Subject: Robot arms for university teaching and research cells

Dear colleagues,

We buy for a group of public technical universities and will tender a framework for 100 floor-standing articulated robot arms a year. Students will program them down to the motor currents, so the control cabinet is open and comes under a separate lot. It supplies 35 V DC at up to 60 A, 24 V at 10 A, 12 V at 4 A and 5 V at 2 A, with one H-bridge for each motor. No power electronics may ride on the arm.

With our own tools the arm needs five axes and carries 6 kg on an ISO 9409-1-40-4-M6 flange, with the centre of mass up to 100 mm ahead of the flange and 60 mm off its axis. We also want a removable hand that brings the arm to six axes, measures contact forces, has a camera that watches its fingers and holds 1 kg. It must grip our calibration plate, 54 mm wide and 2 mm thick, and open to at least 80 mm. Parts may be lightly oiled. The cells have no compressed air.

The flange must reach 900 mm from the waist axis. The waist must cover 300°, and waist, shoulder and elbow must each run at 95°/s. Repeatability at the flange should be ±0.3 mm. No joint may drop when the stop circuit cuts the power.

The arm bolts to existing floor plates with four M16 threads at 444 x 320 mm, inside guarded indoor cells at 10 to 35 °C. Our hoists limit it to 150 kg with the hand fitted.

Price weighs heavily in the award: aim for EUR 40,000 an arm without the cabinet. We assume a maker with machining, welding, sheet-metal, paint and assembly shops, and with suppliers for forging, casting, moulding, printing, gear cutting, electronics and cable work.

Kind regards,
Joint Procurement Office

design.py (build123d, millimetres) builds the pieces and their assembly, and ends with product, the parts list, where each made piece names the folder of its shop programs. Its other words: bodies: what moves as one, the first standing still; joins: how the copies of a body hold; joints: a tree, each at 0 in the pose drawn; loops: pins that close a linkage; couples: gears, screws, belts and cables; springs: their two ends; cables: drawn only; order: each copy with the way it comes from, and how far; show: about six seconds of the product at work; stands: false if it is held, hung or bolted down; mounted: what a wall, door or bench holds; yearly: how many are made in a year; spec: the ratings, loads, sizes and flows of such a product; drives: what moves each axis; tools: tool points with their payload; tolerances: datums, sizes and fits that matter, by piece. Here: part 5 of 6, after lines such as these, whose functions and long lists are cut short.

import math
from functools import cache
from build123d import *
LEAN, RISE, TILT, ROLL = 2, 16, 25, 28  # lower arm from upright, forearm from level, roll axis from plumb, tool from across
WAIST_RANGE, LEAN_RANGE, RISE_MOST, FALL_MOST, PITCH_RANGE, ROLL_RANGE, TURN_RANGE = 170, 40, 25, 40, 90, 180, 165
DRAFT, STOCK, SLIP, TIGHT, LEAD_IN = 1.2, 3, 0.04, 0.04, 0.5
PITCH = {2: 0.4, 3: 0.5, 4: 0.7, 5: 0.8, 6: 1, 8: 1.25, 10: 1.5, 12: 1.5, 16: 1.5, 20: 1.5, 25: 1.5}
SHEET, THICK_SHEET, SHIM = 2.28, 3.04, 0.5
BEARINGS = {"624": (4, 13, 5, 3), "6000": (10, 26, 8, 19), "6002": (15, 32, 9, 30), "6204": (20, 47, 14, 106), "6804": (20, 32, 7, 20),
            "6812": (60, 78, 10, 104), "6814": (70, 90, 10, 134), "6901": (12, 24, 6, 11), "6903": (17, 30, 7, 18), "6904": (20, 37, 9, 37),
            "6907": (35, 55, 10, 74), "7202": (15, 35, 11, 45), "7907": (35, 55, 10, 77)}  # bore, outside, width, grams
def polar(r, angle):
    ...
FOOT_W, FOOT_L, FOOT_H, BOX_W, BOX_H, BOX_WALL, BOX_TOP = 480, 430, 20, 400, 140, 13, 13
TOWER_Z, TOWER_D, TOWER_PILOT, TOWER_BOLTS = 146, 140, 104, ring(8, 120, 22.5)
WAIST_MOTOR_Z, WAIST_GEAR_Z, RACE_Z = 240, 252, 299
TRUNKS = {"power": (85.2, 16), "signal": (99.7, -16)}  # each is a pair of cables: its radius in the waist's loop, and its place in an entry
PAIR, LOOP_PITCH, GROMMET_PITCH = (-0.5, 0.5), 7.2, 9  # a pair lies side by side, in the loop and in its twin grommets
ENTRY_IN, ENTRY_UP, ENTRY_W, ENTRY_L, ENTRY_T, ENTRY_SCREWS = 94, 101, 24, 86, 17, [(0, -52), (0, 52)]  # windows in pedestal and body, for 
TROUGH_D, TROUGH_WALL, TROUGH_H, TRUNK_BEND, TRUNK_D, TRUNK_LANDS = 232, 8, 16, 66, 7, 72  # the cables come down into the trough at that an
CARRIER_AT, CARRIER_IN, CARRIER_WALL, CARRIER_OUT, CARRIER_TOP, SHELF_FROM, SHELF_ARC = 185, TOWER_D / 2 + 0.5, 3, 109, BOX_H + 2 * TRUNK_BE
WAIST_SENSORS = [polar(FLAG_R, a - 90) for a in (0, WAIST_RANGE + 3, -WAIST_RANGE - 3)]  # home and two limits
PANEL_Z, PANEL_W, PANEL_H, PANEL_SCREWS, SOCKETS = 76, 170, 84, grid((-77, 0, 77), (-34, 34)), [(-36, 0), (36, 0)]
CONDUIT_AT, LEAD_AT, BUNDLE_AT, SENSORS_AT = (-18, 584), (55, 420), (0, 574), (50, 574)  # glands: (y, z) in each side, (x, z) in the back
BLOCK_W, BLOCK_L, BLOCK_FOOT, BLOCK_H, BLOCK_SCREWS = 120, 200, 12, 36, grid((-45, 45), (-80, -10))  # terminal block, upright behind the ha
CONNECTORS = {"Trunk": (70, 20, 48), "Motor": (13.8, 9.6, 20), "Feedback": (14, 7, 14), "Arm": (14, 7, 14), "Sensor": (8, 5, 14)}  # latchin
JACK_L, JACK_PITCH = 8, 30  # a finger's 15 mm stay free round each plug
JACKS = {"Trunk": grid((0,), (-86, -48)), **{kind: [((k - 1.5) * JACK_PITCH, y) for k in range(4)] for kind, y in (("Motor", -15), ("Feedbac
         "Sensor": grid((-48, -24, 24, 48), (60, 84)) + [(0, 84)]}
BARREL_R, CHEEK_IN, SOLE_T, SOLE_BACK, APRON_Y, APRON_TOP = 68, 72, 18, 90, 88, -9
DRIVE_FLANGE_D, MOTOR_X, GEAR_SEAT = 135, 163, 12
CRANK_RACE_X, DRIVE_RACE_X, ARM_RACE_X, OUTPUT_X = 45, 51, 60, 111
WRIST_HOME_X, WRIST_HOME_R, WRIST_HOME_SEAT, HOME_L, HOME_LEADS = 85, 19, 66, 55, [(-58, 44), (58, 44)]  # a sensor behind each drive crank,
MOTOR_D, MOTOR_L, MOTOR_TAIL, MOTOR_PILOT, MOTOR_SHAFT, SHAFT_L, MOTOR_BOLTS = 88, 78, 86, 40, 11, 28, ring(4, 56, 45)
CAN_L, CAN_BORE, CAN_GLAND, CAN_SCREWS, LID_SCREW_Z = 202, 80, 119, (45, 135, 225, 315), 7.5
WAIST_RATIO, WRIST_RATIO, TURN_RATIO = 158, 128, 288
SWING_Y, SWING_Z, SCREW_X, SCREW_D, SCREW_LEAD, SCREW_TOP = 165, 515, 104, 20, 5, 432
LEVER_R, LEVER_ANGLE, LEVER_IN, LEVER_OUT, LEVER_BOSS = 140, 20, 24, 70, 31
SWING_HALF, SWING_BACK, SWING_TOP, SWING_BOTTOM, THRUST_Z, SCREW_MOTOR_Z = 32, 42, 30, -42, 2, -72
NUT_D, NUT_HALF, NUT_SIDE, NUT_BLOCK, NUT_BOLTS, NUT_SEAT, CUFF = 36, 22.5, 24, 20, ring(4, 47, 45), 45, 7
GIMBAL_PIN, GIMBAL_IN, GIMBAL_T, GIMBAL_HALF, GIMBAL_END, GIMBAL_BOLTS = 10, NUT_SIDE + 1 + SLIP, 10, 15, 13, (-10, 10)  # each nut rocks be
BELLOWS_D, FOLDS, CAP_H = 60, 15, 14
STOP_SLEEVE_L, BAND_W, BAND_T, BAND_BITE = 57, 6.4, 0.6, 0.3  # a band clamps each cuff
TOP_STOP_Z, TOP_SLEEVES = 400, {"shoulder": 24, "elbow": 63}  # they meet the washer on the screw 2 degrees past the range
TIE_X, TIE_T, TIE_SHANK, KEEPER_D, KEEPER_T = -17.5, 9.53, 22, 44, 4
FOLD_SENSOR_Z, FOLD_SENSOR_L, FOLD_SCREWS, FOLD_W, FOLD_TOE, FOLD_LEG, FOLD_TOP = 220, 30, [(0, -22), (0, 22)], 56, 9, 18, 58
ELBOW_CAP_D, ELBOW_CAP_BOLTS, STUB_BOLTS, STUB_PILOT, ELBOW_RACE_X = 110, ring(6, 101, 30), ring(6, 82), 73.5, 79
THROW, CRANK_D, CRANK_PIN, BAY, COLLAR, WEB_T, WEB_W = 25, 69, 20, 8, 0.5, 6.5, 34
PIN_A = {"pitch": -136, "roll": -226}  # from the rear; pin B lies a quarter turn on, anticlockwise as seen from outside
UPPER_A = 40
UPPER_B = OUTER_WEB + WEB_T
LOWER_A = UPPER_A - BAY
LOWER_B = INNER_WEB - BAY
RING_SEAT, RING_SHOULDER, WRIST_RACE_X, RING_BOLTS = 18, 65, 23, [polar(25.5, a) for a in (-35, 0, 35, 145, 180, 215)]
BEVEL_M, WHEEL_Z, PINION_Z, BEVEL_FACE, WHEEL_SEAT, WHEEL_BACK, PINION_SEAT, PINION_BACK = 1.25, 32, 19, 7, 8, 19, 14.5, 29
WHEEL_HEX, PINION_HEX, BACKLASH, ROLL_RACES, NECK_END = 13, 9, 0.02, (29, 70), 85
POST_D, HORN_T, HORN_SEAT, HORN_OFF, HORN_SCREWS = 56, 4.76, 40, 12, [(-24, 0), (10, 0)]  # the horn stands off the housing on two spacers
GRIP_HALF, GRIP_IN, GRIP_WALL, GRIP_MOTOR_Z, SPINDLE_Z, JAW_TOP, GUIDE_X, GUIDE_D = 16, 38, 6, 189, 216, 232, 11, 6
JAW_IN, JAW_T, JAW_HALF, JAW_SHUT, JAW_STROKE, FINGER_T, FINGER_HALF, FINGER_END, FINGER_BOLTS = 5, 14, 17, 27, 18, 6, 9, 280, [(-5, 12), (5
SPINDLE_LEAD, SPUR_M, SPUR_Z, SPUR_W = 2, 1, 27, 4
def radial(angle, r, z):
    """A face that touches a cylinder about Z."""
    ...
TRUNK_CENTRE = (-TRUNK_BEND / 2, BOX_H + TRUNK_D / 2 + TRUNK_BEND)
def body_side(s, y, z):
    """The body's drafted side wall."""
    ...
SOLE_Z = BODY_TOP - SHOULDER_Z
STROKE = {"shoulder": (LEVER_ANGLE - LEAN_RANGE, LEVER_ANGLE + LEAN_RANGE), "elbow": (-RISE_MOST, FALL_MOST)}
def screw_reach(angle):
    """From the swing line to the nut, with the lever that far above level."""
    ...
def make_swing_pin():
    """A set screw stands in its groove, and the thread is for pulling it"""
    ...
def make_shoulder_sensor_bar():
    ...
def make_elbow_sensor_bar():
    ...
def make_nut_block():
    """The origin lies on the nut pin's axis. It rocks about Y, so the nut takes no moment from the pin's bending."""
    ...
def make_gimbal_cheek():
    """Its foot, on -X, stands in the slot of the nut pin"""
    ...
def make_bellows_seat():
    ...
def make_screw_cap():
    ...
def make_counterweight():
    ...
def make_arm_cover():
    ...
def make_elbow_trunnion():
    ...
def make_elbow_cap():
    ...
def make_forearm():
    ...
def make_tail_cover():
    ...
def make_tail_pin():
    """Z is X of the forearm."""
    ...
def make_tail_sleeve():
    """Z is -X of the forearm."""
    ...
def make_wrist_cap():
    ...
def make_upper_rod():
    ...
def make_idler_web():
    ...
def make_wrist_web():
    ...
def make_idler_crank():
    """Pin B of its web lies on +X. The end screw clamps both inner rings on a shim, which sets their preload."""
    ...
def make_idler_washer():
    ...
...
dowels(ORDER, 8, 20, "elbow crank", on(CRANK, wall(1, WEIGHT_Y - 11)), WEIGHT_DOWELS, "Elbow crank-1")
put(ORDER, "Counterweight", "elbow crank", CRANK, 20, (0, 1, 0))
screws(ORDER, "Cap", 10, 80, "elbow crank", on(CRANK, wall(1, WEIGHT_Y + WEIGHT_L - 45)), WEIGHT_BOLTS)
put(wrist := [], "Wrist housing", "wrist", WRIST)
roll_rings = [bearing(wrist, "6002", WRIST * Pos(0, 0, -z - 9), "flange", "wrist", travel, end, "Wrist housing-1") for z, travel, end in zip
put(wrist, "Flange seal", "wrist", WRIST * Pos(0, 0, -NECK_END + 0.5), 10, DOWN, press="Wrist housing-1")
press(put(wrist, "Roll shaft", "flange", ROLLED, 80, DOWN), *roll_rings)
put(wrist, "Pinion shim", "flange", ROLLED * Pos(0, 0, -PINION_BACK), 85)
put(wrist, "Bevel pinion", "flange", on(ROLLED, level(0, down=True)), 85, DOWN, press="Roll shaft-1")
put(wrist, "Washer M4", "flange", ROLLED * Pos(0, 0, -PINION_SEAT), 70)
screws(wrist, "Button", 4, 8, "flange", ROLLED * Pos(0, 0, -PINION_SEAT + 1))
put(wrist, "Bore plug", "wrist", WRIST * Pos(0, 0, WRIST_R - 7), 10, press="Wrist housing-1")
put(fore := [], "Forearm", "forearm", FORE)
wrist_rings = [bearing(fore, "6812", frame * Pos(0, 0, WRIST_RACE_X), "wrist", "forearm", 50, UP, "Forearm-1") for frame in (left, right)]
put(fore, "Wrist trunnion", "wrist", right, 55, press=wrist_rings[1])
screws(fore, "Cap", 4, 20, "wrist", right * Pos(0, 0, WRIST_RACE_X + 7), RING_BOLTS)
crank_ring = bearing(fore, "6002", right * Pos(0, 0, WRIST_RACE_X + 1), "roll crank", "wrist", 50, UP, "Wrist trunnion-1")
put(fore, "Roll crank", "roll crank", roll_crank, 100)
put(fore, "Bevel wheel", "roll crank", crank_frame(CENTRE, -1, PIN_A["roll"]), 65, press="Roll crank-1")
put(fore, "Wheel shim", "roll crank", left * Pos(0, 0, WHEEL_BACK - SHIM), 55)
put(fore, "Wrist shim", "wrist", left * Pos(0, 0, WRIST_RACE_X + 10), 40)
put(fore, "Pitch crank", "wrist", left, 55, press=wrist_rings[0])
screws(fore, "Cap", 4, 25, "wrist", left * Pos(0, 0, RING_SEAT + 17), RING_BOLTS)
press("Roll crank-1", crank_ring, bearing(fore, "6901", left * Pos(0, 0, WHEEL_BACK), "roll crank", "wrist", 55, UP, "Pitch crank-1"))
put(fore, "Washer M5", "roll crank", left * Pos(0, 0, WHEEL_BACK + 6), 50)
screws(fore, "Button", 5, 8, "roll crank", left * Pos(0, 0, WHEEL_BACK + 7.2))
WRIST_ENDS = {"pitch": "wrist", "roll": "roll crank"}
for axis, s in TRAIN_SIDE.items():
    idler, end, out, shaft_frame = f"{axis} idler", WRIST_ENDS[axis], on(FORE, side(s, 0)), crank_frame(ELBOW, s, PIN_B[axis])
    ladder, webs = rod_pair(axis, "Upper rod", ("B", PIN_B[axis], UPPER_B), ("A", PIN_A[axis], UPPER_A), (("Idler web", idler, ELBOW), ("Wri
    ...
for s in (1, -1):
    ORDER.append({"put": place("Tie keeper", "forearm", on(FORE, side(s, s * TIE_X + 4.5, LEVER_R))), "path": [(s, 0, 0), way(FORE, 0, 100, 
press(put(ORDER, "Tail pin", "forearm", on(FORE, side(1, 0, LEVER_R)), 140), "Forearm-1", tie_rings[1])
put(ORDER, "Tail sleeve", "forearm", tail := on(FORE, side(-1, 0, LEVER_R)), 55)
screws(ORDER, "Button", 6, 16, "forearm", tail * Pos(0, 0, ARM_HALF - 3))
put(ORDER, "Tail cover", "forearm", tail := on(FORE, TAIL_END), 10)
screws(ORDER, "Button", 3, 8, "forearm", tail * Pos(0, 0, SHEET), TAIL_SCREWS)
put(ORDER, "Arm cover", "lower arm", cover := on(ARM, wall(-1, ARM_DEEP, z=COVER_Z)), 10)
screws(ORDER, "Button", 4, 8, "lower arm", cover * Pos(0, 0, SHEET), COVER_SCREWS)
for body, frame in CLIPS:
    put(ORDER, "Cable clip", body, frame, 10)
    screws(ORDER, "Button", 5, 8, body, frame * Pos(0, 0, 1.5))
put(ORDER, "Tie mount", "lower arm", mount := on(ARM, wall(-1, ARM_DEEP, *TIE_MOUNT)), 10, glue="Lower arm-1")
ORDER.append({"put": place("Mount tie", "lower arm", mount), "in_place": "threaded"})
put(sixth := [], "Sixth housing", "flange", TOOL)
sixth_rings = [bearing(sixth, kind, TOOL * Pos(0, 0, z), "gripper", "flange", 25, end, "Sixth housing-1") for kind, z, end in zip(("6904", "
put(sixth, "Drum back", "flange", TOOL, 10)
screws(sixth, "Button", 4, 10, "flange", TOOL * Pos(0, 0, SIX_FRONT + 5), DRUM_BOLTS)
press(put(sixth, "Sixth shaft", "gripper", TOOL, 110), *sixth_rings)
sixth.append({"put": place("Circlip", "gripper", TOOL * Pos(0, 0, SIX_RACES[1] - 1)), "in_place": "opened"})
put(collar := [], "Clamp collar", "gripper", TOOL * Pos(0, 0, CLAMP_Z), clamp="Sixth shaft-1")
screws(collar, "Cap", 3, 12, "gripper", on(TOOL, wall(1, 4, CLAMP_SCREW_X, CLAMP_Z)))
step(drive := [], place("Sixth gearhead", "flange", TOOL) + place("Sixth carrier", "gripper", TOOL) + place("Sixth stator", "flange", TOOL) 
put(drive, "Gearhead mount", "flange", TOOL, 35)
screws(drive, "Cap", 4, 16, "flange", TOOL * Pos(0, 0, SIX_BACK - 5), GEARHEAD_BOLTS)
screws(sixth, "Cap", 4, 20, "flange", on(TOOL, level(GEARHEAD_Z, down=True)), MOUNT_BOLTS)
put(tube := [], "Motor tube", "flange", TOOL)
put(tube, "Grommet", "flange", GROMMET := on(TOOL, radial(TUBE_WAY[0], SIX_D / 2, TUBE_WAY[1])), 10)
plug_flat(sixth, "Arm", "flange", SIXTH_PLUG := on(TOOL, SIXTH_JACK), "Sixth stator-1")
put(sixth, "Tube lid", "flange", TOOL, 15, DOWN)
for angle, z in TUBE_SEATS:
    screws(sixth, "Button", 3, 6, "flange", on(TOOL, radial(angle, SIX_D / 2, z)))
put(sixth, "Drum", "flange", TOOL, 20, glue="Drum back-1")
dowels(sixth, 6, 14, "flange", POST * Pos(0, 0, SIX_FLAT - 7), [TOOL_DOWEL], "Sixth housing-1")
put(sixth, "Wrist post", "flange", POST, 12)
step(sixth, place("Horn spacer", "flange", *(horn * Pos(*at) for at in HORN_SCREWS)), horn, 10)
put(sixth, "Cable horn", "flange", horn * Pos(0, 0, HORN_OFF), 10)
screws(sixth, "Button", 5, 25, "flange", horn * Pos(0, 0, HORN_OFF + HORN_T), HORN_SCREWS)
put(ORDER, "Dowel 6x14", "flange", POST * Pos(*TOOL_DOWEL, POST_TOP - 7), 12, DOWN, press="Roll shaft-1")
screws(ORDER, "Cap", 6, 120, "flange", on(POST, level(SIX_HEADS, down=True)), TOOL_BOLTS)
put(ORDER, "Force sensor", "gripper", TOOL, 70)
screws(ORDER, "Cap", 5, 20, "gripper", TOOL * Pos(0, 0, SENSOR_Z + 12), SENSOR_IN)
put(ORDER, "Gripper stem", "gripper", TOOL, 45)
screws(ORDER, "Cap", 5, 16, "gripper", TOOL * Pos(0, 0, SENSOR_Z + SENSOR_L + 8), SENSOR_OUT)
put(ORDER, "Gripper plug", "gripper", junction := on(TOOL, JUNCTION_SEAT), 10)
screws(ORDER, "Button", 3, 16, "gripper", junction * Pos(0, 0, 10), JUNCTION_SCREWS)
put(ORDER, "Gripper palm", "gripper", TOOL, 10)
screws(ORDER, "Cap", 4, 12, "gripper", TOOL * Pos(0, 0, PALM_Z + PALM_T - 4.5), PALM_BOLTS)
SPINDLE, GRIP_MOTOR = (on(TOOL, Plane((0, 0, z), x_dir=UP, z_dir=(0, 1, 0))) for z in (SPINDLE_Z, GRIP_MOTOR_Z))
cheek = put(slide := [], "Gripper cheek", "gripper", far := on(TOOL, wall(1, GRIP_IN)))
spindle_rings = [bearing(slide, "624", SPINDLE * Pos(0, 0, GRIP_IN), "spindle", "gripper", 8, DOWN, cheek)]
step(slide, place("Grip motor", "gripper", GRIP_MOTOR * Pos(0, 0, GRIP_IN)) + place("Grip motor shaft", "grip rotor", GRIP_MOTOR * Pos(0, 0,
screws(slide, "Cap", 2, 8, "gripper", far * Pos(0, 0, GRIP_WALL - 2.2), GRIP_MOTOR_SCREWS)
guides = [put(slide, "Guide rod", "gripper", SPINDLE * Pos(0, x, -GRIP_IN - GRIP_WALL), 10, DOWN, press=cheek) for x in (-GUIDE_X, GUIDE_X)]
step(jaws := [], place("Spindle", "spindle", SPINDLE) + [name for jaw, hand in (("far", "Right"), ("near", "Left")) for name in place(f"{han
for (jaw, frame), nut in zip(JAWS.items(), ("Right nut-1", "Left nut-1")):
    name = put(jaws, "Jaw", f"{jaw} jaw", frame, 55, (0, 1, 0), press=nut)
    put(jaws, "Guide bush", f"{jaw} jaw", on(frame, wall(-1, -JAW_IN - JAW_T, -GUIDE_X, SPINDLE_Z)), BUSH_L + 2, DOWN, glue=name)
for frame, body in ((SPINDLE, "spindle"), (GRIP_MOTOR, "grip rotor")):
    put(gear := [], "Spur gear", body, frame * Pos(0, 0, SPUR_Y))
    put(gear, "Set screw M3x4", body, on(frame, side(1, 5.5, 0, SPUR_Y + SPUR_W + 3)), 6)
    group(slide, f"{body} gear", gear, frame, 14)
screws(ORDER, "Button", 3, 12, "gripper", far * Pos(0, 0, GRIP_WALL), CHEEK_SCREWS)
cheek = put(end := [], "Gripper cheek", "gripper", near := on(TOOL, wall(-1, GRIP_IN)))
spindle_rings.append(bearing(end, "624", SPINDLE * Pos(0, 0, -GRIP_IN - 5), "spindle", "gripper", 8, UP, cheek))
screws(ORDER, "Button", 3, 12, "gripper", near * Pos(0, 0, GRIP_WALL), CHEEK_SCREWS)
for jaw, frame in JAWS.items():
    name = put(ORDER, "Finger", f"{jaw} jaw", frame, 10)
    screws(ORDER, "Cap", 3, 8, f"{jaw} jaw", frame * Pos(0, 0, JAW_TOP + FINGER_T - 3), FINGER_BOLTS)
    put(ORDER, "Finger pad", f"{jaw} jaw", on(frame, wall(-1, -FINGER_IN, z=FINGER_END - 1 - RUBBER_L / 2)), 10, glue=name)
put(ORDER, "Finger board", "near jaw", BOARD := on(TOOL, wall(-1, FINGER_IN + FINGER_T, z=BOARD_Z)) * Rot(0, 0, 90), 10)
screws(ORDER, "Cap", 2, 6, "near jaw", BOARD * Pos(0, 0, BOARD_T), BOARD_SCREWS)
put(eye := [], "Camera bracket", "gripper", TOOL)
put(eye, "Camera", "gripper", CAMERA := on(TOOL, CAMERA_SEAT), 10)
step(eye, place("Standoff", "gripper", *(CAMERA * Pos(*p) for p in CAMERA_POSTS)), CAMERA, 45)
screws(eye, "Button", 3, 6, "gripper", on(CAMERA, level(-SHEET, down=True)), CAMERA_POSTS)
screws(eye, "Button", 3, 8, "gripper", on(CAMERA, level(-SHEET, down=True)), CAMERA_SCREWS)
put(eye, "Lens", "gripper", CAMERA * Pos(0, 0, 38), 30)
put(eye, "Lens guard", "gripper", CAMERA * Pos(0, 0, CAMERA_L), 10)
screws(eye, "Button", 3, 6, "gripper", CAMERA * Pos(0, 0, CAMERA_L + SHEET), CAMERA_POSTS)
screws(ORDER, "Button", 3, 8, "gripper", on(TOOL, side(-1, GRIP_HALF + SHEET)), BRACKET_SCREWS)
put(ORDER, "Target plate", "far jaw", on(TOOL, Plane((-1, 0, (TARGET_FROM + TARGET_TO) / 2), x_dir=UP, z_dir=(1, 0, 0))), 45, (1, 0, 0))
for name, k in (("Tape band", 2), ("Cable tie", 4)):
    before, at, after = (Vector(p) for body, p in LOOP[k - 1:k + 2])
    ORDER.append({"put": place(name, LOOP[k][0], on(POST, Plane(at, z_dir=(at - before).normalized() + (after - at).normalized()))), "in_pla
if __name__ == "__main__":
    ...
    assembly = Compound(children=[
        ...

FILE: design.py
        *[at * make_cap_screw(5, 80) for at in PLACES["Cap screw M5x80"]],  # Cap screw M5x80
        *[at * make_ring(21, 33, STOP_SLEEVE_L) for at in PLACES["Stop sleeve"]],  # Stop sleeve
        *[at * make_bellows(LOWER_BELLOWS["shoulder"], BELLOWS_D - 6, FOLDS + 3) for at in PLACES["Shoulder lower bellows"]],  # Shoulder lower bellows
        *[at * make_nut_block() for at in PLACES["Nut block"]],  # Nut block
        *[at * make_flanged_bush(GIMBAL_PIN, 6, 18) for at in PLACES["Gimbal bush"]],  # Gimbal bush
        *[at * make_gimbal_cheek() for at in PLACES["Gimbal cheek"]],  # Gimbal cheek
        *[at * make_dowel(GIMBAL_PIN, 16) for at in PLACES["Dowel 10x16"]],  # Dowel 10x16
        *[at * make_bellows_clamp() for at in PLACES["Bellows clamp"]],  # Bellows clamp
        *[at * make_ball_nut() for at in PLACES["Ball nut"]],  # Ball nut
        *[at * make_bellows_seat() for at in PLACES["Bellows seat"]],  # Bellows seat
        *[at * make_ring(21, 33, TOP_SLEEVES["shoulder"]) for at in PLACES["Shoulder top sleeve"]],  # Shoulder top sleeve
        *[at * make_ring(15.05, 32, 3) for at in PLACES["Stop washer"]],  # Stop washer
        *[at * make_bellows(UPPER_BELLOWS["shoulder"], BELLOWS_D, FOLDS) for at in PLACES["Shoulder upper bellows"]],  # Shoulder upper bellows
        *[at * make_screw_cap() for at in PLACES["Screw cap"]],  # Screw cap
        *[at * make_inner_ring("6000") for at in PLACES["Bearing 6000 inner"]],  # Bearing 6000 inner
        *[at * make_outer_ring("6000") for at in PLACES["Bearing 6000 outer"]],  # Bearing 6000 outer
        *[at * make_shoulder_sensor_bar() for at in PLACES["Shoulder sensor bar"]],  # Shoulder sensor bar
        *[at * make_swing_pin() for at in PLACES["Swing pin"]],  # Swing pin
        *[at * make_set_screw(5, 20) for at in PLACES["Set screw M5x20"]],  # Set screw M5x20
        *[at * make_cap_screw(5, 45) for at in PLACES["Cap screw M5x45"]],  # Cap screw M5x45
        *[at * make_bellows(LOWER_BELLOWS["elbow"], BELLOWS_D - 6, FOLDS + 3) for at in PLACES["Elbow lower bellows"]],  # Elbow lower bellows
        *[at * make_ring(21, 33, TOP_SLEEVES["elbow"]) for at in PLACES["Elbow top sleeve"]],  # Elbow top sleeve
        *[at * make_bellows(UPPER_BELLOWS["elbow"], BELLOWS_D, FOLDS) for at in PLACES["Elbow upper bellows"]],  # Elbow upper bellows
        *[at * make_elbow_sensor_bar() for at in PLACES["Elbow sensor bar"]],  # Elbow sensor bar
        *[at * make_counterweight() for at in PLACES["Counterweight"]],  # Counterweight
        *[at * make_cap_screw(10, 80) for at in PLACES["Cap screw M10x80"]],  # Cap screw M10x80
        *[at * make_wrist_housing() for at in PLACES["Wrist housing"]],  # Wrist housing
        *[at * make_inner_ring("6002") for at in PLACES["Bearing 6002 inner"]],  # Bearing 6002 inner
        *[at * make_outer_ring("6002") for at in PLACES["Bearing 6002 outer"]],  # Bearing 6002 outer
        *[at * make_ring(20, 32, 5) for at in PLACES["Flange seal"]],  # Flange seal
        *[at * make_roll_shaft() for at in PLACES["Roll shaft"]],  # Roll shaft
        *[at * make_ring(10.5, 17, SHIM) for at in PLACES["Pinion shim"]],  # Pinion shim
        *[at * make_bevel_pinion() for at in PLACES["Bevel pinion"]],  # Bevel pinion
        *[at * make_ring(4.3, 12, 1) for at in PLACES["Washer M4"]],  # Washer M4
        *[at * make_button_screw(4, 8) for at in PLACES["Button screw M4x8"]],  # Button screw M4x8
        *[at * make_dowel(32, 7) for at in PLACES["Bore plug"]],  # Bore plug
        *[at * make_forearm() for at in PLACES["Forearm"]],  # Forearm
        *[at * make_inner_ring("6812") for at in PLACES["Bearing 6812 inner"]],  # Bearing 6812 inner
        *[at * make_outer_ring("6812") for at in PLACES["Bearing 6812 outer"]],  # Bearing 6812 outer
        *[at * make_wrist_trunnion() for at in PLACES["Wrist trunnion"]],  # Wrist trunnion
        *[at * make_cap_screw(4, 20) for at in PLACES["Cap screw M4x20"]],  # Cap screw M4x20
        *[at * make_roll_crank() for at in PLACES["Roll crank"]],  # Roll crank
        *[at * make_bevel_wheel() for at in PLACES["Bevel wheel"]],  # Bevel wheel
        *[at * make_ring(12.05, 15.5, SHIM) for at in PLACES["Wheel shim"]],  # Wheel shim
        *[at * make_ring(60.1, RING_SHOULDER, SHIM) for at in PLACES["Wrist shim"]],  # Wrist shim
        *[at * make_pitch_crank() for at in PLACES["Pitch crank"]],  # Pitch crank
        *[at * make_inner_ring("6901") for at in PLACES["Bearing 6901 inner"]],  # Bearing 6901 inner
        *[at * make_outer_ring("6901") for at in PLACES["Bearing 6901 outer"]],  # Bearing 6901 outer
        *[at * make_upper_rod() for at in PLACES["Upper rod"]],  # Upper rod
        *[at * make_cap_screw(3, 20) for at in PLACES["Cap screw M3x20"]],  # Cap screw M3x20
        *[at * make_idler_web() for at in PLACES["Idler web"]],  # Idler web
        *[at * make_wrist_web() for at in PLACES["Wrist web"]],  # Wrist web
        *[at * make_dowel(5, 14) for at in PLACES["Dowel 5x14"]],  # Dowel 5x14
        *[at * make_idler_crank() for at in PLACES["Idler crank"]],  # Idler crank
        *[at * make_elbow_trunnion() for at in PLACES["Elbow trunnion"]],  # Elbow trunnion
        *[at * make_inner_ring("7907") for at in PLACES["Bearing 7907 inner"]],  # Bearing 7907 inner
        *[at * make_outer_ring("7907") for at in PLACES["Bearing 7907 outer"]],  # Bearing 7907 outer
        *[at * make_ring(35.05, 40, 2) for at in PLACES["Idler shim"]],  # Idler shim
        *[at * make_idler_washer() for at in PLACES["Idler washer"]],  # Idler washer
        *[at * make_cap_screw(4, 10) for at in PLACES["Cap screw M4x10"]],  # Cap screw M4x10
        *[at * make_ring(83, 89.8, SHIM) for at in PLACES["Elbow shim"]],  # Elbow shim
        *[at * make_elbow_cap() for at in PLACES["Elbow cap"]],  # Elbow cap
        *[at * make_wrist_cap() for at in PLACES["Wrist cap"]],  # Wrist cap
        *[at * make_tail_pin() for at in PLACES["Tail pin"]],  # Tail pin
        *[at * make_tail_sleeve() for at in PLACES["Tail sleeve"]],  # Tail sleeve
        *[at * make_button_screw(6, 16) for at in PLACES["Button screw M6x16"]],  # Button screw M6x16
        *[at * make_tail_cover() for at in PLACES["Tail cover"]],  # Tail cover
        *[at * make_arm_cover() for at in PLACES["Arm cover"]],  # Arm cover
        *[at * make_cable_clip() for at in PLACES["Cable clip"]],  # Cable clip
        *[at * make_tie_mount() for at in PLACES["Tie mount"]],  # Tie mount

        *[at * make_mount_tie() for at in PLACES["Mount tie"]],  # Mount tie
        *[at * make_sixth_housing() for at in PLACES["Sixth housing"]],  # Sixth housing
        *[at * make_inner_ring("6903") for at in PLACES["Bearing 6903 inner"]],  # Bearing 6903 inner
        *[at * make_outer_ring("6903") for at in PLACES["Bearing 6903 outer"]],  # Bearing 6903 outer
        *[at * make_drum_back() for at in PLACES["Drum back"]],  # Drum back
        *[at * make_sixth_shaft() for at in PLACES["Sixth shaft"]],  # Sixth shaft
        *[at * make_ring(16.2, 21, 1) for at in PLACES["Circlip"]],  # Circlip
        *[at * make_clamp_collar() for at in PLACES["Clamp collar"]],  # Clamp collar
        *[at * make_cap_screw(3, 12) for at in PLACES["Cap screw M3x12"]],  # Cap screw M3x12
        *[at * make_sixth_gearhead() for at in PLACES["Sixth gearhead"]],  # Sixth gearhead
        *[at * make_sixth_carrier() for at in PLACES["Sixth carrier"]],  # Sixth carrier
        *[at * make_sixth_stator() for at in PLACES["Sixth stator"]],  # Sixth stator
        *[at * make_sixth_rotor() for at in PLACES["Sixth rotor"]],  # Sixth rotor
        *[at * make_gearhead_mount() for at in PLACES["Gearhead mount"]],  # Gearhead mount
        *[at * make_motor_tube() for at in PLACES["Motor tube"]],  # Motor tube
        *[at * make_grommet() for at in PLACES["Grommet"]],  # Grommet
        *[at * make_tube_lid() for at in PLACES["Tube lid"]],  # Tube lid
        *[at * make_drum() for at in PLACES["Drum"]],  # Drum
        *[at * make_wrist_post() for at in PLACES["Wrist post"]],  # Wrist post
        *[at * make_cable_horn() for at in PLACES["Cable horn"]],  # Cable horn
        *[at * make_ring(5.3, 10, HORN_OFF) for at in PLACES["Horn spacer"]],  # Horn spacer
        *[at * make_button_screw(5, 25) for at in PLACES["Button screw M5x25"]],  # Button screw M5x25
        *[at * make_cap_screw(6, 120) for at in PLACES["Cap screw M6x120"]],  # Cap screw M6x120
        *[at * make_force_sensor() for at in PLACES["Force sensor"]],  # Force sensor
        *[at * make_gripper_stem() for at in PLACES["Gripper stem"]],  # Gripper stem
        *[at * make_junction() for at in PLACES["Gripper plug"]],  # Gripper plug
        *[at * make_button_screw(3, 16) for at in PLACES["Button screw M3x16"]],  # Button screw M3x16
        *[at * make_gripper_palm() for at in PLACES["Gripper palm"]],  # Gripper palm
        *[at * make_gripper_cheek() for at in PLACES["Gripper cheek"]],  # Gripper cheek
        *[at * make_inner_ring("624") for at in PLACES["Bearing 624 inner"]],  # Bearing 624 inner
        *[at * make_outer_ring("624") for at in PLACES["Bearing 624 outer"]],  # Bearing 624 outer
        *[at * make_grip_motor() for at in PLACES["Grip motor"]],  # Grip motor
        *[at * make_grip_motor_shaft() for at in PLACES["Grip motor shaft"]],  # Grip motor shaft
        *[at * make_cap_screw(2, 8) for at in PLACES["Cap screw M2x8"]],  # Cap screw M2x8
        *[at * make_dowel(GUIDE_D, 2 * (GRIP_IN + GRIP_WALL)) for at in PLACES["Guide rod"]],  # Guide rod
        *[at * make_spindle() for at in PLACES["Spindle"]],  # Spindle
        *[at * make_ring(6.06, 10 + 2 * TIGHT, JAW_T) for at in PLACES["Right nut"]],  # Right nut
        *[at * make_ring(6.06, 10 + 2 * TIGHT, JAW_T) for at in PLACES["Left nut"]],  # Left nut
        *[at * make_jaw() for at in PLACES["Jaw"]],  # Jaw
        *[at * make_guide_bush() for at in PLACES["Guide bush"]],  # Guide bush
        *[at * make_spur_gear() for at in PLACES["Spur gear"]],  # Spur gear
        *[at * make_set_screw(3, 4) for at in PLACES["Set screw M3x4"]],  # Set screw M3x4
        *[at * make_button_screw(3, 12) for at in PLACES["Button screw M3x12"]],  # Button screw M3x12
        *[at * make_finger() for at in PLACES["Finger"]],  # Finger
        *[at * make_cap_screw(3, 8) for at in PLACES["Cap screw M3x8"]],  # Cap screw M3x8
        *[at * make_finger_pad() for at in PLACES["Finger pad"]],  # Finger pad
        *[at * make_finger_board() for at in PLACES["Finger board"]],  # Finger board
        *[at * make_cap_screw(2, 6) for at in PLACES["Cap screw M2x6"]],  # Cap screw M2x6
        *[at * make_camera_bracket() for at in PLACES["Camera bracket"]],  # Camera bracket
        *[at * make_camera() for at in PLACES["Camera"]],  # Camera
        *[at * make_standoff() for at in PLACES["Standoff"]],  # Standoff
        *[at * make_lens() for at in PLACES["Lens"]],  # Lens
        *[at * make_lens_guard() for at in PLACES["Lens guard"]],  # Lens guard
        *[at * make_target_plate() for at in PLACES["Target plate"]],  # Target plate
        *[at * make_tape_band() for at in PLACES["Tape band"]],  # Tape band
        *[at * make_cable_tie() for at in PLACES["Cable tie"]],  # Cable tie
    ])

ORANGE, BLACK, ALUMINIUM, DARK_STEEL = "#e8861e paint", "#16161a paint", "aluminium", "blackened steel"
CAST, BAR, SHEET_ALLOY, ALLOY_STEEL, STEEL = "aluminium A356", "aluminium 6061-T6", "aluminium 5052-H32", "alloy steel 42CrMo4", "steel C45"
MADE = {  # 42CrMo4 is bought quenched and tempered
    (CAST, ORANGE): ["Pedestal", "Body", "Shoulder bracket", "Screw bracket", "Elbow crank", "Lower arm", "Forearm"],
    ("mild steel S235", ORANGE): ["Counterweight", "Shoulder sensor bar", "Elbow sensor bar"],
    (BAR, ORANGE): ["Shoulder lever", "Swing housing", "Thrust cover", "Motor adapter", "Nut block", "Gimbal cheek", "Bellows seat", "Screw cap", "Wrist housing", "Tail sleeve"],
    (BAR, BLACK): ["Motor can", "Can lid", "Elbow cap"],
    (BAR, ALUMINIUM): ["Waist tower", "Drive flange", "Race spacer", "Wrist post", "Cable horn", "Sixth housing", "Gearhead mount", "Motor tube", "Tube lid", "Gripper stem",
                       "Gripper palm", "Gripper cheek", "Jaw", "Finger"],
    (SHEET_ALLOY, ORANGE): ["Body cover", "Arm cover", "Tail cover"],
    (SHEET_ALLOY, BLACK): ["Wrist cap"],
    (SHEET_ALLOY, ALUMINIUM): ["Camera bracket", "Lens guard", "Fold bracket"],
    (STEEL, DARK_STEEL): ["Waist hub", "Shoulder trunnion", "Elbow trunnion", "Wrist trunnion", "Lower rod", "Upper rod", "Eccentric", "Tie keeper", "Idler washer"],
    (STEEL, ORANGE): ["Tail pin"],
    (ALLOY_STEEL, DARK_STEEL): ["Shoulder nut pin", "Elbow nut pin", "Drive crank", "Idler crank", "Pitch crank", "Roll crank", "Lower web", "Idler web", "Wrist web", "Swing pin", "Stop peg"],
    (ALLOY_STEEL, "nickel"): ["Roll shaft", "Sixth shaft"],
    ("structural steel S355", ORANGE): ["Tie rod"],
    ("steel DC01", "zinc steel"): ["Connector plate", "End washer"],
    ("PVC", "#a4502c plastic"): ["Drum"],
    ("PVC", "#86808a plastic"): ["Drum back"],
    ("PETG", "black plastic"): ["Loop carrier"],
    ("brass C360", "brass"): ["Spur gear"],
    ("phosphor bronze", "bronze"): ["Guide bush"],
    ("rubber NBR", "black rubber"): ["Finger pad"],
    ("FR4", "#1c6b45 plastic"): ["Finger board"],
}
SERVO = "DC servo motor 88 mm, 35 V 11 A, 1.0 N m (2.3 peak), 3000 rpm"
WAIST_SET, WRIST_SET = f"strain wave gear set size 32, {WAIST_RATIO}:1, with Oldham hub", f"strain wave gear set size 25, {WRIST_RATIO}:1, with Oldham hub"
BALL_SCREW, LEAD_SCREW = "ball screw 20 x 5 with flanged nut and machined ends", "lead screw Tr6x2, right and left hand, with two bronze nuts"
SIXTH_DRIVE, GRIP_DRIVE = f"DC motor 24 V 60 W with planetary gearbox {TURN_RATIO}:1, keyed shaft, spring-applied brake 24 V 4 W, 0.1 N m, and multi-turn absolute encoder", "DC gear motor 22 mm, 12 V 12 W, 0.25 N m at 300 rpm, with encoder"
BRAKE, TACHO, ENCODER = "spring-applied brake 24 V 10 W, 2 N m", "DC tachogenerator 3.3 V per 1000 rpm", "incremental encoder 5 V, 2000 lines"
WRIST_BRAKE, PROXIMITY = "spring-applied brake 24 V 6 W, 0.4 N m", "inductive proximity sensor M8 x 1, 24 V, 3 mm on all metals"
WAIST_RACE, BELLOWS = "crossed roller bearing RU124X UU, 80 x 165 x 22", "rubber bellows for a ball screw, cuffs 36"
PLUG_POLES = {"Trunk": "up to 85 poles, 60 V 25 A on the power pins", "Motor": "6 poles at 4.2 mm, 60 V 13 A each, two in parallel for each motor lead", "Feedback": "12 poles at 2 mm, 24 V 3 A",
              "Arm": "12 poles at 2 mm, 24 V 3 A each, two in parallel for each motor lead", "Sensor": "3 poles at 2 mm, 24 V"}


def bought(name, finish, grams, material="steel", **more):
    return {"bought": name, "finish": finish, "material": material, "grams": grams, **more}


pieces = {name: {"folder": name.lower().replace(" ", "_"), "material": material, "finish": finish} for (material, finish), names in MADE.items() for name in names}
pieces["Pedestal"]["threads"] = [{"male": False, "d": 8, "pitch": 1, "from": (*at, BOX_H), "to": (*at, BOX_H - BOX_TOP)} for at in WAIST_SENSORS]
pieces |= {name: {"bought": {"Cap": "ISO4762", "Button": "ISO7380", "Set": "ISO4026"}[name.split()[0]] + " " + name.split()[2]} for name in PLACES if " screw M" in name}
pieces |= {name: {"bought": "ISO2338 " + name.split()[1]} for name in PLACES if name.startswith("Dowel")}
pieces |= {f"Dowel 5x{length}": bought(f"hardened dowel ISO 8734 5 m6 x {length}", "steel", round(0.15 * length, 1)) for length in (10, 14)}
for kind, (bore_d, d, width, grams) in BEARINGS.items():
    listed = kind in ("624", "6000", "6002", "6204", "6901", "6903")
    build = {"7202": "angular contact", "7907": "25 degree angular contact", "6804": "full-complement deep groove"}.get(kind, "deep groove")
    name = f"{build} ball bearing {kind}-2RS, {bore_d} x {d} x {width}"
    pieces |= {f"Bearing {kind} {part}": {"bought": f"BEARING {kind}"} if listed else bought(name, "steel", round(share * grams)) for part, share in (("inner", 0.4), ("outer", 0.6))}
pieces |= {
    "Motor stator": bought(SERVO, BLACK, 1900, threads=threads(MOTOR_TAPS)), "Motor rotor": bought(SERVO, "copper", 750, threads=threads(SHAFT_TAP)),
    "Motor socket": bought("motor tail plate with right-angle latching sockets, 6 power poles 60 V 13 A and 12 signal poles", "black plastic", 25, "PA6"),
    **{f"{kind} plug": bought(f"keyed latching plug {w} x {h}, {PLUG_POLES[kind]}", "grey plastic", round(w * h * length / 1000 + 0.5, 1), "PA6") for kind, (w, h, length) in CONNECTORS.items()},
    "Wrist brake case": bought(WRIST_BRAKE, DARK_STEEL, 300), "Wrist brake rotor": bought(WRIST_BRAKE, "steel", 50),
    "Brake case": bought(BRAKE, DARK_STEEL, 400), "Brake rotor": bought(BRAKE, "steel", 70),
    "Tacho case": bought(TACHO, "zinc steel", 210), "Tacho rotor": bought(TACHO, "copper", 90),
    "Encoder case": bought(ENCODER, "black plastic", 70, "PC"), "Encoder rotor": bought(ENCODER, ALUMINIUM, 12, "aluminium"),
    "Waist circular spline": bought(WAIST_SET, "steel", 470), "Waist flexspline": bought(WAIST_SET, "steel", 140), "Waist wave generator": bought(WAIST_SET, "steel", 300),
    "Wrist circular spline": bought(WRIST_SET, "steel", 230), "Wrist flexspline": bought(WRIST_SET, "steel", 70), "Wrist wave generator": bought(WRIST_SET, "steel", 150),
    "Waist bearing inner": bought(WAIST_RACE, "steel", 1150, threads=threads(RACE_TAPS)), "Waist bearing outer": bought(WAIST_RACE, "steel", 1460),
    "Ball screw": bought(BALL_SCREW, "steel", 950, threads=stud(15, 1, -14, THRUST_Z) + stud(15, 1, TOP_STOP_Z + 3, CAP_RACE_Z - 5)), "Ball nut": bought(BALL_SCREW, "steel", 400),
    "Shaft nut": bought("self-locking shaft nut M15 x 1, 25 x 5", DARK_STEEL, 10, threads=[{"male": False, "d": 15, "pitch": 1, "from": (0, 0, 0), "to": (0, 0, 5)}]),
    "Coupling": bought("servo coupling 26 x 32 with clamping hubs, D-bores 11", ALUMINIUM, 40, "aluminium", threads=threads(HUB_TAPS)),
    **{name: bought(f"polyurethane stop sleeve 21 x 33 x {length}, 55 Shore D", "black rubber", round(0.6 * length), "TPU")
       for name, length in (("Stop sleeve", STOP_SLEEVE_L), ("Shoulder top sleeve", TOP_SLEEVES["shoulder"]), ("Elbow top sleeve", TOP_SLEEVES["elbow"]))},
    "Stop washer": bought("hardened thrust washer 15 x 32 x 3", "steel", 15), "Keeper washer": bought("fender washer 5.3 x 35 x 1.5", "zinc steel", 11),
    **{f"{joint} shim": bought(f"laminated shim {size} x {SHIM}, peeled to set the bearings", "steel", grams) for joint, size, grams in (("Shoulder", "70 x 75", 2), ("Elbow", "83 x 90", 4), ("Wrist", "60 x 65", 2))},
    "Idler shim": bought("laminated shim 35 x 40 x 2, peeled to preload the pair with 300 N", "steel", 5),
    **{f"{gear} shim": bought(f"laminated shim {size} x {SHIM}, peeled to set the mesh", "steel", grams) for gear, size, grams in (("Wheel", "12 x 15.5", 0.3), ("Pinion", "10.5 x 17", 0.5))},
    "Clamp collar": bought("slit clamp collar 17 x 32 x 9", DARK_STEEL, 38, threads=threads(CLAMP_TAP)),
    "Swing bush": bought("flanged PTFE-lined bush 16 x 18 x 12", "bronze", 6, "bronze"), "Gimbal bush": bought("flanged PTFE-lined bush 10 x 12 x 6", "bronze", 3, "bronze"),
    "Bellows clamp": bought("open ear clamp 37.4, band 6.4 x 0.6, black", DARK_STEEL, 4, "stainless steel 304", flexible=True),
    "Horn spacer": bought("spacer sleeve 5.3 x 10 x 12", ALUMINIUM, 2, "aluminium"),
    "Entry frame": bought(f"split cable entry frame 120 x 39 for a window of 86 x 24, with two slit twin grommets 2 x {TRUNK_D}", "black plastic", 60, "PA6"),
    "Gland M25": bought("split cable gland M25", "dark grey plastic", 25, "PA6", threads=stud(25, 1.5, 0, -6)),
    **{f"{axis} {end} bellows": bought(f"{BELLOWS}, {end} {axis.lower()}", "#8c6a44 rubber", 70, "rubber NBR") for axis in ("Shoulder", "Elbow") for end in ("upper", "lower")},
    "Shaft seal": bought("shaft seal 35 x 50 x 7", "black rubber", 12, "rubber NBR"), "Flange seal": bought("shaft seal 20 x 32 x 5", "black rubber", 5, "rubber NBR"),
    "Bore plug": bought("end cap seal 32 x 7", "black rubber", 7, "rubber NBR"), "O-ring": {"bought": "ORING 108x1.8"},
    "Gland M16": bought("conduit gland M16", "dark grey plastic", 12, "PA6", threads=stud(16, 1.5, 0, -6)),
    "Can gland": bought("conduit gland M20, polyamide", "dark grey plastic", 16, "PA6", threads=stud(20, 1.5, 0, -6)),
    "Gland M20": bought("conduit gland M20", "nickel", 40, "brass", threads=stud(20, 1.5, 0, -6)),
    "Sight glass": bought("sight glass M16 x 1.5", "#d8dcd8 plastic", 12, "aluminium", threads=stud(16, 1.5, 0, -7)),
    "Black grease plug": bought("sealing plug M16 x 1.5, black", DARK_STEEL, 24, threads=stud(16, 1.5, 0, -7)),
    "Painted grease plug": bought("sealing plug M16 x 1.5, painted", ORANGE, 24, threads=stud(16, 1.5, 0, -7)),
    "Waist buffer": bought("polyurethane buffer block 44 x 43 x 24, 80 Shore A, with steel end plates", "black rubber", 80, "TPU"),
    "Fold buffer": bought("polyurethane buffer 25 x 44, 90 Shore A, with an M6 stud", "black rubber", 35, "TPU", threads=stud(6, 1, 0, -8)),
    "Fold sensor": bought(PROXIMITY + ", short, normally closed", "nickel", 12, "brass", threads=stud(8, 1, 0, FOLD_SENSOR_L)),
    "Home sensor": bought(PROXIMITY, "nickel", 20, "brass", threads=stud(8, 1, 0, HOME_L)), "Lock nut": {"bought": "ISO4035 M8x1"},
    "Limit sensor": bought(PROXIMITY + ", normally closed", "nickel", 20, "brass", threads=stud(8, 1, 0, HOME_L)),
    "Power socket": bought("keyed circular socket, 24 poles, 60 V 25 A", ALUMINIUM, 70, "aluminium"), "Signal socket": bought("keyed circular socket, 85 poles, 24 V 2 A", ALUMINIUM, 70, "aluminium"),
    "Terminal block": bought("distribution box with 23 keyed latching sockets, 60 V 25 A", "grey plastic", 480, "PA6 V0", threads=threads(BLOCK_TAPS)),
    **{name: bought("cable tie 4.8 mm", "black plastic", 1, "PA6") for name in ("Cable tie", "Mount tie")}, "Tape band": bought("insulating tape 15 mm", "#e0d020 plastic", 0.5, "PVC"),
    "Cable clip": bought("P-clip 17 mm", "black plastic", 4, "PA6"), "Tie mount": bought("self-adhesive cable tie mount 25 x 25", "grey plastic", 2, "PA6"),
    "Grommet": bought("slit cable grommet 6 x 17", "black rubber", 2, "rubber EPDM"), "Target plate": bought("calibration plate 85 x 54 x 2", BLACK, 25, "aluminium", prop=True),
    "Shim": bought("DIN 988 support washer 20 x 28 x 2", "steel", 5), "Circlip": bought("DIN 471 circlip 17 x 1", DARK_STEEL, 1),
    "Washer M4": bought("DIN 9021 washer 4.3", "zinc steel", 1), "Washer M5": bought("DIN 9021 washer 5.3", "zinc steel", 1.5),
    # The shop has no bevel generator, so the lapped pair comes from a gear maker
    "Bevel wheel": bought(f"bevel gear module {BEVEL_M}, {WHEEL_Z} teeth, hexagon bore {WHEEL_HEX}, case-hardened and lapped as a pair to {BACKLASH} of backlash", "steel", 50),
    "Bevel pinion": bought(f"bevel gear module {BEVEL_M}, {PINION_Z} teeth, hexagon bore {PINION_HEX}, case-hardened and lapped as a pair to {BACKLASH} of backlash", "steel", 25),
    "Sixth gearhead": bought(SIXTH_DRIVE, "steel", 470, threads=threads(GEARHEAD_TAPS)), "Sixth carrier": bought(SIXTH_DRIVE, "steel", 380),
    "Sixth stator": bought(SIXTH_DRIVE, BLACK, 500), "Sixth rotor": bought(SIXTH_DRIVE, "copper", 150),
    "Force sensor": bought("six-axis force and torque sensor 70 x 28, 200 N, 15 N m, 12 V", "#3a4a6a paint", 230, "aluminium", threads=threads(SENSOR_TAPS)),
    "Gripper plug": bought("keyed connector, 15 poles, 24 V 3 A", "black plastic", 12, "PA6"),
    "Grip motor": bought(GRIP_DRIVE, "steel", 95, threads=threads(GRIP_MOTOR_TAPS)), "Grip motor shaft": bought(GRIP_DRIVE, "steel", 8),
    "Spindle": bought(LEAD_SCREW, "steel", 18), "Right nut": bought(LEAD_SCREW, "bronze", 6, "bronze"), "Left nut": bought(LEAD_SCREW, "bronze", 6, "bronze"),
    "Guide rod": bought("ground shaft 6 h6 x 88", "steel", 20),
    "Camera": bought("board camera 12 V 1.5 W with M12 mount", "#1c2440 plastic", 30, "ABS", threads=threads(CAMERA_TAPS)),
    "Lens": bought("M12 lens", "#101c18 plastic", 10, "aluminium", threads=stud(12, PITCH[12], 0, -5)),
    "Standoff": bought("hexagon spacer M3 x 60, female both ends", ALUMINIUM, 4, "aluminium", threads=threads(POST_TAPS)),
}


def hinge(name, parent, body, frame, axis=(1, 0, 0), limits=None):
    return {"name": name, "type": "hinge", "on": parent, "moves": body, "at": point(frame, 0, 0, 0), "axis": way(frame, *axis), **({"range": limits} if limits else {})}


def pin(a, b, frame):
    return {"between": [a, b], "at": point(frame, 0, 0, 0), "axis": (1, 0, 0)}


def move(seconds, *angles):
    return {"move": dict(zip(("waist", "shoulder", "elbow", "pitch", "roll", "turn", "grip"), (*angles, 0))), "seconds": seconds}

# With the flange plumb, the open gripper can reach the forearm when that is over 16 degrees up, and the sixth axis's motor tube when it is over 18; the controller keeps roll out of those sectors.
joints = [
    hinge("waist", "pedestal", "body", race_seat, UP, (-WAIST_RANGE, WAIST_RANGE)),
    hinge("shoulder", "body", "lower arm", SHOULDER, limits=(-LEAN_RANGE - LEAN, LEAN_RANGE - LEAN)),
    hinge("elbow", "lower arm", "forearm", ELBOW, limits=(RISE - RISE_MOST, RISE + FALL_MOST)),
    hinge("pitch", "forearm", "wrist", CENTRE, limits=(TILT - 90 - PITCH_RANGE, TILT - 90 + PITCH_RANGE)),
    hinge("roll", "wrist", "flange", WRIST * Pos(0, 0, -ROLL_RACES[1]), UP, (-ROLL_RANGE - ROLL, ROLL_RANGE - ROLL)),
    hinge("turn", "flange", "gripper", TOOL, UP, (-TURN_RANGE, TURN_RANGE)),
    {"name": "grip", "type": "slide", "on": "gripper", "moves": "far jaw", "at": point(SPINDLE, 0, 0, 0), "axis": way(SPINDLE), "range": (0, JAW_STROKE)},
    {"name": "near jaw", "type": "slide", "on": "gripper", "moves": "near jaw", "at": point(SPINDLE, 0, 0, 0), "axis": way(SPINDLE, *DOWN), "range": (0, JAW_STROKE)},
    hinge("spindle", "gripper", "spindle", SPINDLE, UP), hinge("grip rotor", "gripper", "grip rotor", GRIP_MOTOR * Pos(0, 0, GRIP_IN), UP),
    hinge("turn rotor", "flange", "turn rotor", TOOL * Pos(0, 0, SIX_MOTOR_Z), UP),
    hinge("elbow crank", "body", "elbow crank", SHOULDER), hinge("tie rod", "forearm", "tie rod", FORE * Pos(TIE_X, LEVER_R, 0)),
    hinge("roll crank", "wrist", "roll crank", CENTRE), hinge("waist rotor", "pedestal", "waist rotor", MOTORS["waist"]["frame"], UP),
    hinge("loop carrier", "pedestal", "loop carrier", Pos(0, 0, (TOWER_Z + RACE_Z) / 2), UP),
]
LINKED = ("shoulder", "elbow", "pitch", "roll")  # these share the linkages; while one runs, the drives of the others hold
for joint in joints:
    if joint["name"] in LINKED:
        joint["after"] = {other: 0 for other in LINKED if other != joint["name"]}
joints[1]["after"]["elbow"] = RISE + LEAN + LEAN_RANGE - RISE_MOST  # with the lower arm right back, the forearm stands at its highest
loops = [pin("tie rod", "elbow gimbal", CRANK * Pos(TIE_X, LEVER_R, 0))]
couples = [
    {"follows": "waist rotor", "drive": "waist", "ratio": -WAIST_RATIO, "between": ["Waist wave generator-1", "Waist flexspline-1"], "unit": True},
    {"follows": "loop carrier", "drive": "waist", "ratio": 0.5, "cable": True},
    {"follows": "roll crank", "drive": "roll", "ratio": -PINION_Z / WHEEL_Z, "between": ["Bevel wheel-1", "Bevel pinion-1"]},
    {"follows": "turn rotor", "drive": "turn", "ratio": TURN_RATIO, "between": ["Sixth rotor-1", "Sixth carrier-1"], "unit": True},
    {"follows": "spindle", "drive": "grip", "ratio": -360 / SPINDLE_LEAD, "between": ["Spindle-1", "Right nut-1"], "unit": True},
    {"follows": "near jaw", "drive": "spindle", "ratio": -SPINDLE_LEAD / 360, "between": ["Left nut-1", "Spindle-1"], "unit": True},
    {"follows": "grip rotor", "drive": "spindle", "ratio": -1, "between": ["Spur gear-2", "Spur gear-1"]},
]
springs = []  # the bellows, which stretch between their cuffs but push with next to no force
for k, (axis, lever_body) in enumerate((("shoulder", "lower arm"), ("elbow", "elbow crank")), 1):
    frame, swing, nut = SWING[axis], f"{axis} swing", f"{axis} nut"
    joints += [hinge(swing, "body", swing, frame), hinge(f"{axis} rotor", swing, f"{axis} rotor", frame, UP),
               {"name": nut, "type": "slide", "on": swing, "moves": nut, "at": tuple(NUT_AT[axis]), "axis": way(frame), "range": [screw_reach(a) - REACH[axis] for a in STROKE[axis]]},
               hinge(f"{axis} cap", f"{axis} rotor", f"{axis} cap", frame * Pos(0, 0, CAP_RACE_Z), UP), hinge(f"{axis} gimbal", nut, f"{axis} gimbal", NUT[axis], (0, 1, 0))]
    loops.append(pin(f"{axis} gimbal", lever_body, NUT_PIN[axis] * Pos(0, 0, (LEVER_IN + LEVER_OUT) / 2)))
    couples.append({"follows": f"{axis} rotor", "drive": nut, "ratio": -360 / SCREW_LEAD, "between": [f"Ball screw-{k}", f"Ball nut-{k}"], "unit": True})
    springs += [{"copy": f"{axis.capitalize()} upper bellows-1", "from": [nut, point(frame, 0, 0, REACH[axis] + NUT_SEAT)], "to": [f"{axis} cap", point(frame, 0, 0, SCREW_TOP - CAP_H)]},
                {"copy": f"{axis.capitalize()} lower bellows-1", "from": [swing, point(frame, 0, 0, SWING_TOP + 8)], "to": [nut, point(frame, 0, 0, REACH[axis] - NUT_BLOCK)]}]
for k, (axis, s) in enumerate(TRAIN_SIDE.items(), 1):
    drive, idler = f"{axis} drive", f"{axis} idler"
    joints += [hinge(drive, "body", drive, SHOULDER * Pos(s * ARM_RACE_X, 0, 0)), hinge(idler, "forearm", idler, ELBOW * Pos(s * ELBOW_RACE_X, 0, 0)),
               hinge(f"{axis} rotor", "body", f"{axis} rotor", SHOULDER * Pos(s * MOTOR_X, 0, 0))]
    couples.append({"follows": f"{axis} rotor", "drive": drive, "ratio": -WRIST_RATIO, "between": [f"Wrist wave generator-{k}", f"Wrist flexspline-{k}"], "unit": True})
    lower, upper = ((SHOULDER, ELBOW), (drive, idler)), ((ELBOW, CENTRE), (idler, WRIST_ENDS[axis]))
    for name, angle, bay, (hubs, bodies) in (("lower rod A", PIN_A[axis], LOWER_A, lower), ("lower rod B", PIN_B[axis], LOWER_B, lower),
                                             ("upper rod A", PIN_A[axis], UPPER_A, upper), ("upper rod B", PIN_B[axis], UPPER_B, upper)):
        joints.append(hinge(f"{axis} {name}", bodies[0], f"{axis} {name}", pin_frame(hubs[0], s, angle, bay + BAY / 2), (0, 0, s)))
        loops.append(pin(f"{axis} {name}", bodies[1], pin_frame(hubs[1], s, angle, bay + BAY / 2)))


def cable(d, finish, *stations):
    """A station is (body, frame, point) and, at an end or in a hole, the direction in that frame."""
    spots = [Vector(point(frame, *p)) for body, frame, p, *_ in stations]
    legs = [(b - a).normalized() for a, b in zip(spots, spots[1:])]
    ways = [Vector(way(s[1], *s[3])) if len(s) > 3 else legs[max(k - 1, 0)] + legs[min(k, len(legs) - 1)] for k, s in enumerate(stations)]
    return {"d": d, "finish": finish, "through": [[s[0], tuple(p), tuple(w.normalized())] for s, p, w in zip(stations, spots, ways)]}


def strand(stations, r, angle):
    """The stations of one cable of a bundle, r off its middle."""
    out, normal = [], Vector(1, 0, 0)
    for body, p, ahead in cable(0, "", *stations)["through"]:
        normal = (normal - Vector(ahead) * normal.dot(Vector(ahead))).normalized()
        u, v = polar(r, angle)
        out.append((body, WORLD, tuple(Vector(p) + normal * u + Vector(ahead).cross(normal) * v), ahead))
    return out


def coil(body, frame, *rows):
    """Stations (radius, angle, z) round the frame's axis."""
    return [(body, frame, (*polar(r, a), z)) for r, a, z in rows]


def through_gland(body, frame, outward=True):
    return [(body, frame, (0, 0, z), UP if outward else DOWN) for z in (-10, 24)[::1 if outward else -1]]


def plug_end(body, frame, kind, ahead=DOWN):
    return body, frame, (0, 0, CONNECTORS[kind][2] - JACK_L), ahead


def from_block(kind, k, bow=(0, 6, 22)):
    """Out of a plug on the terminal block, and into the first bend."""
    frame = BLOCK * Pos(*JACKS[kind][k], BLOCK_H + JACK_L)
    return [plug_end("body", frame, kind, UP), ("body", frame, (*bow[:2], CONNECTORS[kind][2] - JACK_L + bow[2]))]


def to_block(kind, k, bow=(0, 6, 22)):
    end, bend = from_block(kind, k, bow)
    return [bend, (*end[:3], DOWN)]


def round_waist(body, r, z, sense, *angles):
    """Stations that run level round the waist."""
    return [(body, WORLD, (*polar(r, a), z), (*polar(sense, a + 90), 0)) for a in angles]


def in_body(*points):
    return [("body", WORLD, p) for p in points]


# The cabinet holds the supplies and drivers, and is left out; the cables end at the pedestal's two sockets.
# All rails are isolated from the mains, and each output has its fuse in the cabinet.
# 35 V 60 A, by the power socket: H-bridges for waist, shoulder and elbow (11 A, 25 A peak, 1.5 mm2 pairs), for pitch (held to 7 A) and for roll (held to 6 A; 1 mm2 pairs).
# 24 V 10 A: five brake outputs (0.4 A each at most, off is braked; the sixth axis's brake is wired to roll's at the terminal block), the sixth axis's H-bridge (2.5 A, 4 A peak), five home sensors and seven limit switches.
# 12 V 4 A: the grip motor's H-bridge (1.1 A, 1.7 A peak), the force sensor and the camera. 5 V 2 A: seven encoders and the finger board.
# The jaws find their home at the open stop. The signal socket takes encoders, tachogenerators and sensors to the axis cards.
# The two-channel stop button on the cabinet, and each limit switch, drops the contactors of all H-bridges and the brake outputs;
# the contactor of the sixth axis shorts its motor as it drops.
# Each servo motor has one plug for motor and brake and one for tachogenerator and encoder, and every lead that enters the body has its own on the terminal block.
# Leads are made up on the bench, with their glands on them; their plugs pass the bare holes one after the other, and then the glands are screwed in.
GREY, CONDUIT, WIRE = "#8e979e rubber", "#4a4c48 rubber", "black rubber"
BACK, SOCKET_BACK = (0, 1, 0), -19
POWER, SIGNAL = (("pedestal", panel, (at[0], 6, SOCKET_BACK), DOWN) for at in SOCKETS)
cables = [cable(d, colour, ("pedestal", panel, (at[0], -10, SOCKET_BACK), DOWN), ("pedestal", WORLD, (-0.6 * at[0], 90, 62)), plug_end("pedestal", plug, kind))
          for d, colour, at, (kind, plug) in zip((6, 5), (WIRE, GREY), SOCKETS, MOTORS["waist"]["plugs"].items())]
for (x, y), u, between in zip(WAIST_SENSORS, (10, -3, -9), ([(-80, 0, 50), (-15, -135, 55)], [(0, 152, 60)], [(-24, 156, 66)])):
    cables.append(cable(3, WIRE, ("pedestal", panel, (SOCKETS[1][0] + u, -3, SOCKET_BACK), DOWN), *(("pedestal", WORLD, p) for p in between), ("pedestal", WORLD, (x, y, BOX_H + 2 - HOME_L), UP)))
# Between the two entry frames, a rolling loop round the tower takes the waist's travel. Its four cables lie in one layer, and their bend drives the carrier
# All four are continuous-flex robot cable with ETFE cores and a PUR sheath, rated for moving bends of 7.5 diameters.
# Each power cable has a 1.5 mm2 pair (shoulder or elbow), a 1 mm2 pair (pitch or roll), a 0.5 mm2 pair (sixth axis or gripper) and two 0.14 mm2 pairs (brakes).
# The signal cables are screened. One has 16 pairs of 0.08 mm2 (the servo motors' encoders and tachogenerators) and one of 0.25 mm2 (5 V);
# the other has 13 pairs of 0.08 mm2 (sixth axis, gripper, camera and sensors) and two of 0.25 mm2 (12 V and 24 V).
TRUNK_WAYS = {  # in the pedestal, out of its window, over the crest, off the shelf, up to the floor, and in the body
    "power": (POWER, [(66, 110, 68), (92, 44, 68)], (89, 15, 153), (84, 32, 163), 33, [(96, 9, 284), (103, -3, 305)], [(91, -39, 400), (46, -78, 394)]),
    "signal": (SIGNAL, [(-28, 124, 82), (24, 78, 78), (60, 34, 62), (86, -3, 74)], (97, -1, 160), (100, 21, 173), 53, [(100, 29, 285), (102, 13, 314)], [(97, -4, 420), (54, -62, 438)]),
}


def trunk_cable(k, name, t):
    """One of a trunk's two cables, from its socket to its plug."""
    start, below, rise, crest, lift_off, way_up, above = TRUNK_WAYS[name]
    (middle, hole), (y, z), bend_at = TRUNKS[name], TRUNK_CENTRE, CARRIER_AT + SHELF_FROM
    r, off, low, high = middle + t * LOOP_PITCH, t * GROMMET_PITCH, z - TRUNK_BEND, z + TRUNK_BEND
    rise, crest, *way_up = [(u + off, a, h) for u, a, h in (rise, crest, *way_up)]
    grommet = [("pedestal", LOWER_ENTRY, (-off, hole, h), DOWN) for h in (ENTRY_T + 2, 0)]
    to_plug = [*(("body", UPPER_ENTRY, (0, hole, h), UP) for h in (0, ENTRY_T + 2)), *in_body(*above), *to_block("Trunk", k, (8, 5, 50))]
    bend = []
    for u, v in (polar(TRUNK_BEND, a) for a in range(-90, 91, 15)):
        x = math.sqrt(r ** 2 - (y + u) ** 2)
        bend.append(("loop carrier", CARRIER, (x, y + u, z + v), (v * (y + u) / x, -v, u)))
    return cable(TRUNK_D, GREY, *strand([start, *(("pedestal", WORLD, p) for p in below), grommet[0]], off, 0)[:-1], *grommet,
                 *coil("pedestal", WORLD, rise), *round_waist("pedestal", crest[0], crest[2], 1, crest[1]), *round_waist("pedestal", r, low, 1, TRUNK_LANDS),
                 *round_waist("loop carrier", r, low, 1, bend_at - 35), *bend, *round_waist("loop carrier", r, high, -1, bend_at - 35, bend_at - 72),
                 *round_waist("body", r, high, -1, lift_off), *coil("body", WORLD, *way_up), *strand(to_plug, off, 0))


cables += [trunk_cable(k, name, t) for k, name in enumerate(TRUNKS) for t in PAIR]


def motor_lead(k, entry, bow, *between):
    """The two cores of a conduit, from their plugs on the terminal block to its gland."""
    return [cable(d, colour, *from_block(kind, k, bow), *in_body(*((x, y, z + u) for x, y, z in between)), ("body", entry, (u, 0, -10), UP))
            for kind, d, colour, u in (("Motor", 5, WIRE, -2.5), ("Feedback", 4, GREY, 2.5))]


for axis, s in TRAIN_SIDE.items():
    gland = on(MOTORS[axis]["frame"], radial(180, MOTOR_D / 2, -CAN_GLAND))
    entry = on(WORLD, body_side(s, *CONDUIT_AT))
    cables += motor_lead(1 + (s > 0), entry, (s * 6, 8, 34), (s * 58, -24, 520), (s * 88, -20, 576))
    cables.append(cable(12, CONDUIT, *through_gland("body", entry),
                        ("body", SHOULDER, (s * 215, -10, -123)), ("body", SHOULDER, (s * 266, -3, -105)), ("body", gland, (0, 0, 22), DOWN), ("body", gland, (0, 0, -2), DOWN)))
    x, y = HOME_LEADS[s > 0]
    cables.append(cable(4, WIRE, ("body", SHOULDER, (s * WRIST_HOME_X, WRIST_HOME_R + HOME_L, 0), BACK), ("body", SHOULDER, (s * 79, 84, -16)), ("body", SHOULDER, (s * 66, 72, -48)),
                        *(("body", SHOULDER, (x, y, z), DOWN) for z in (SOLE_Z + SOLE_T + 2, SOLE_Z - 24)), *in_body((s * 44, 22, 560)), *to_block("Sensor", 3 + 4 * (s > 0))))
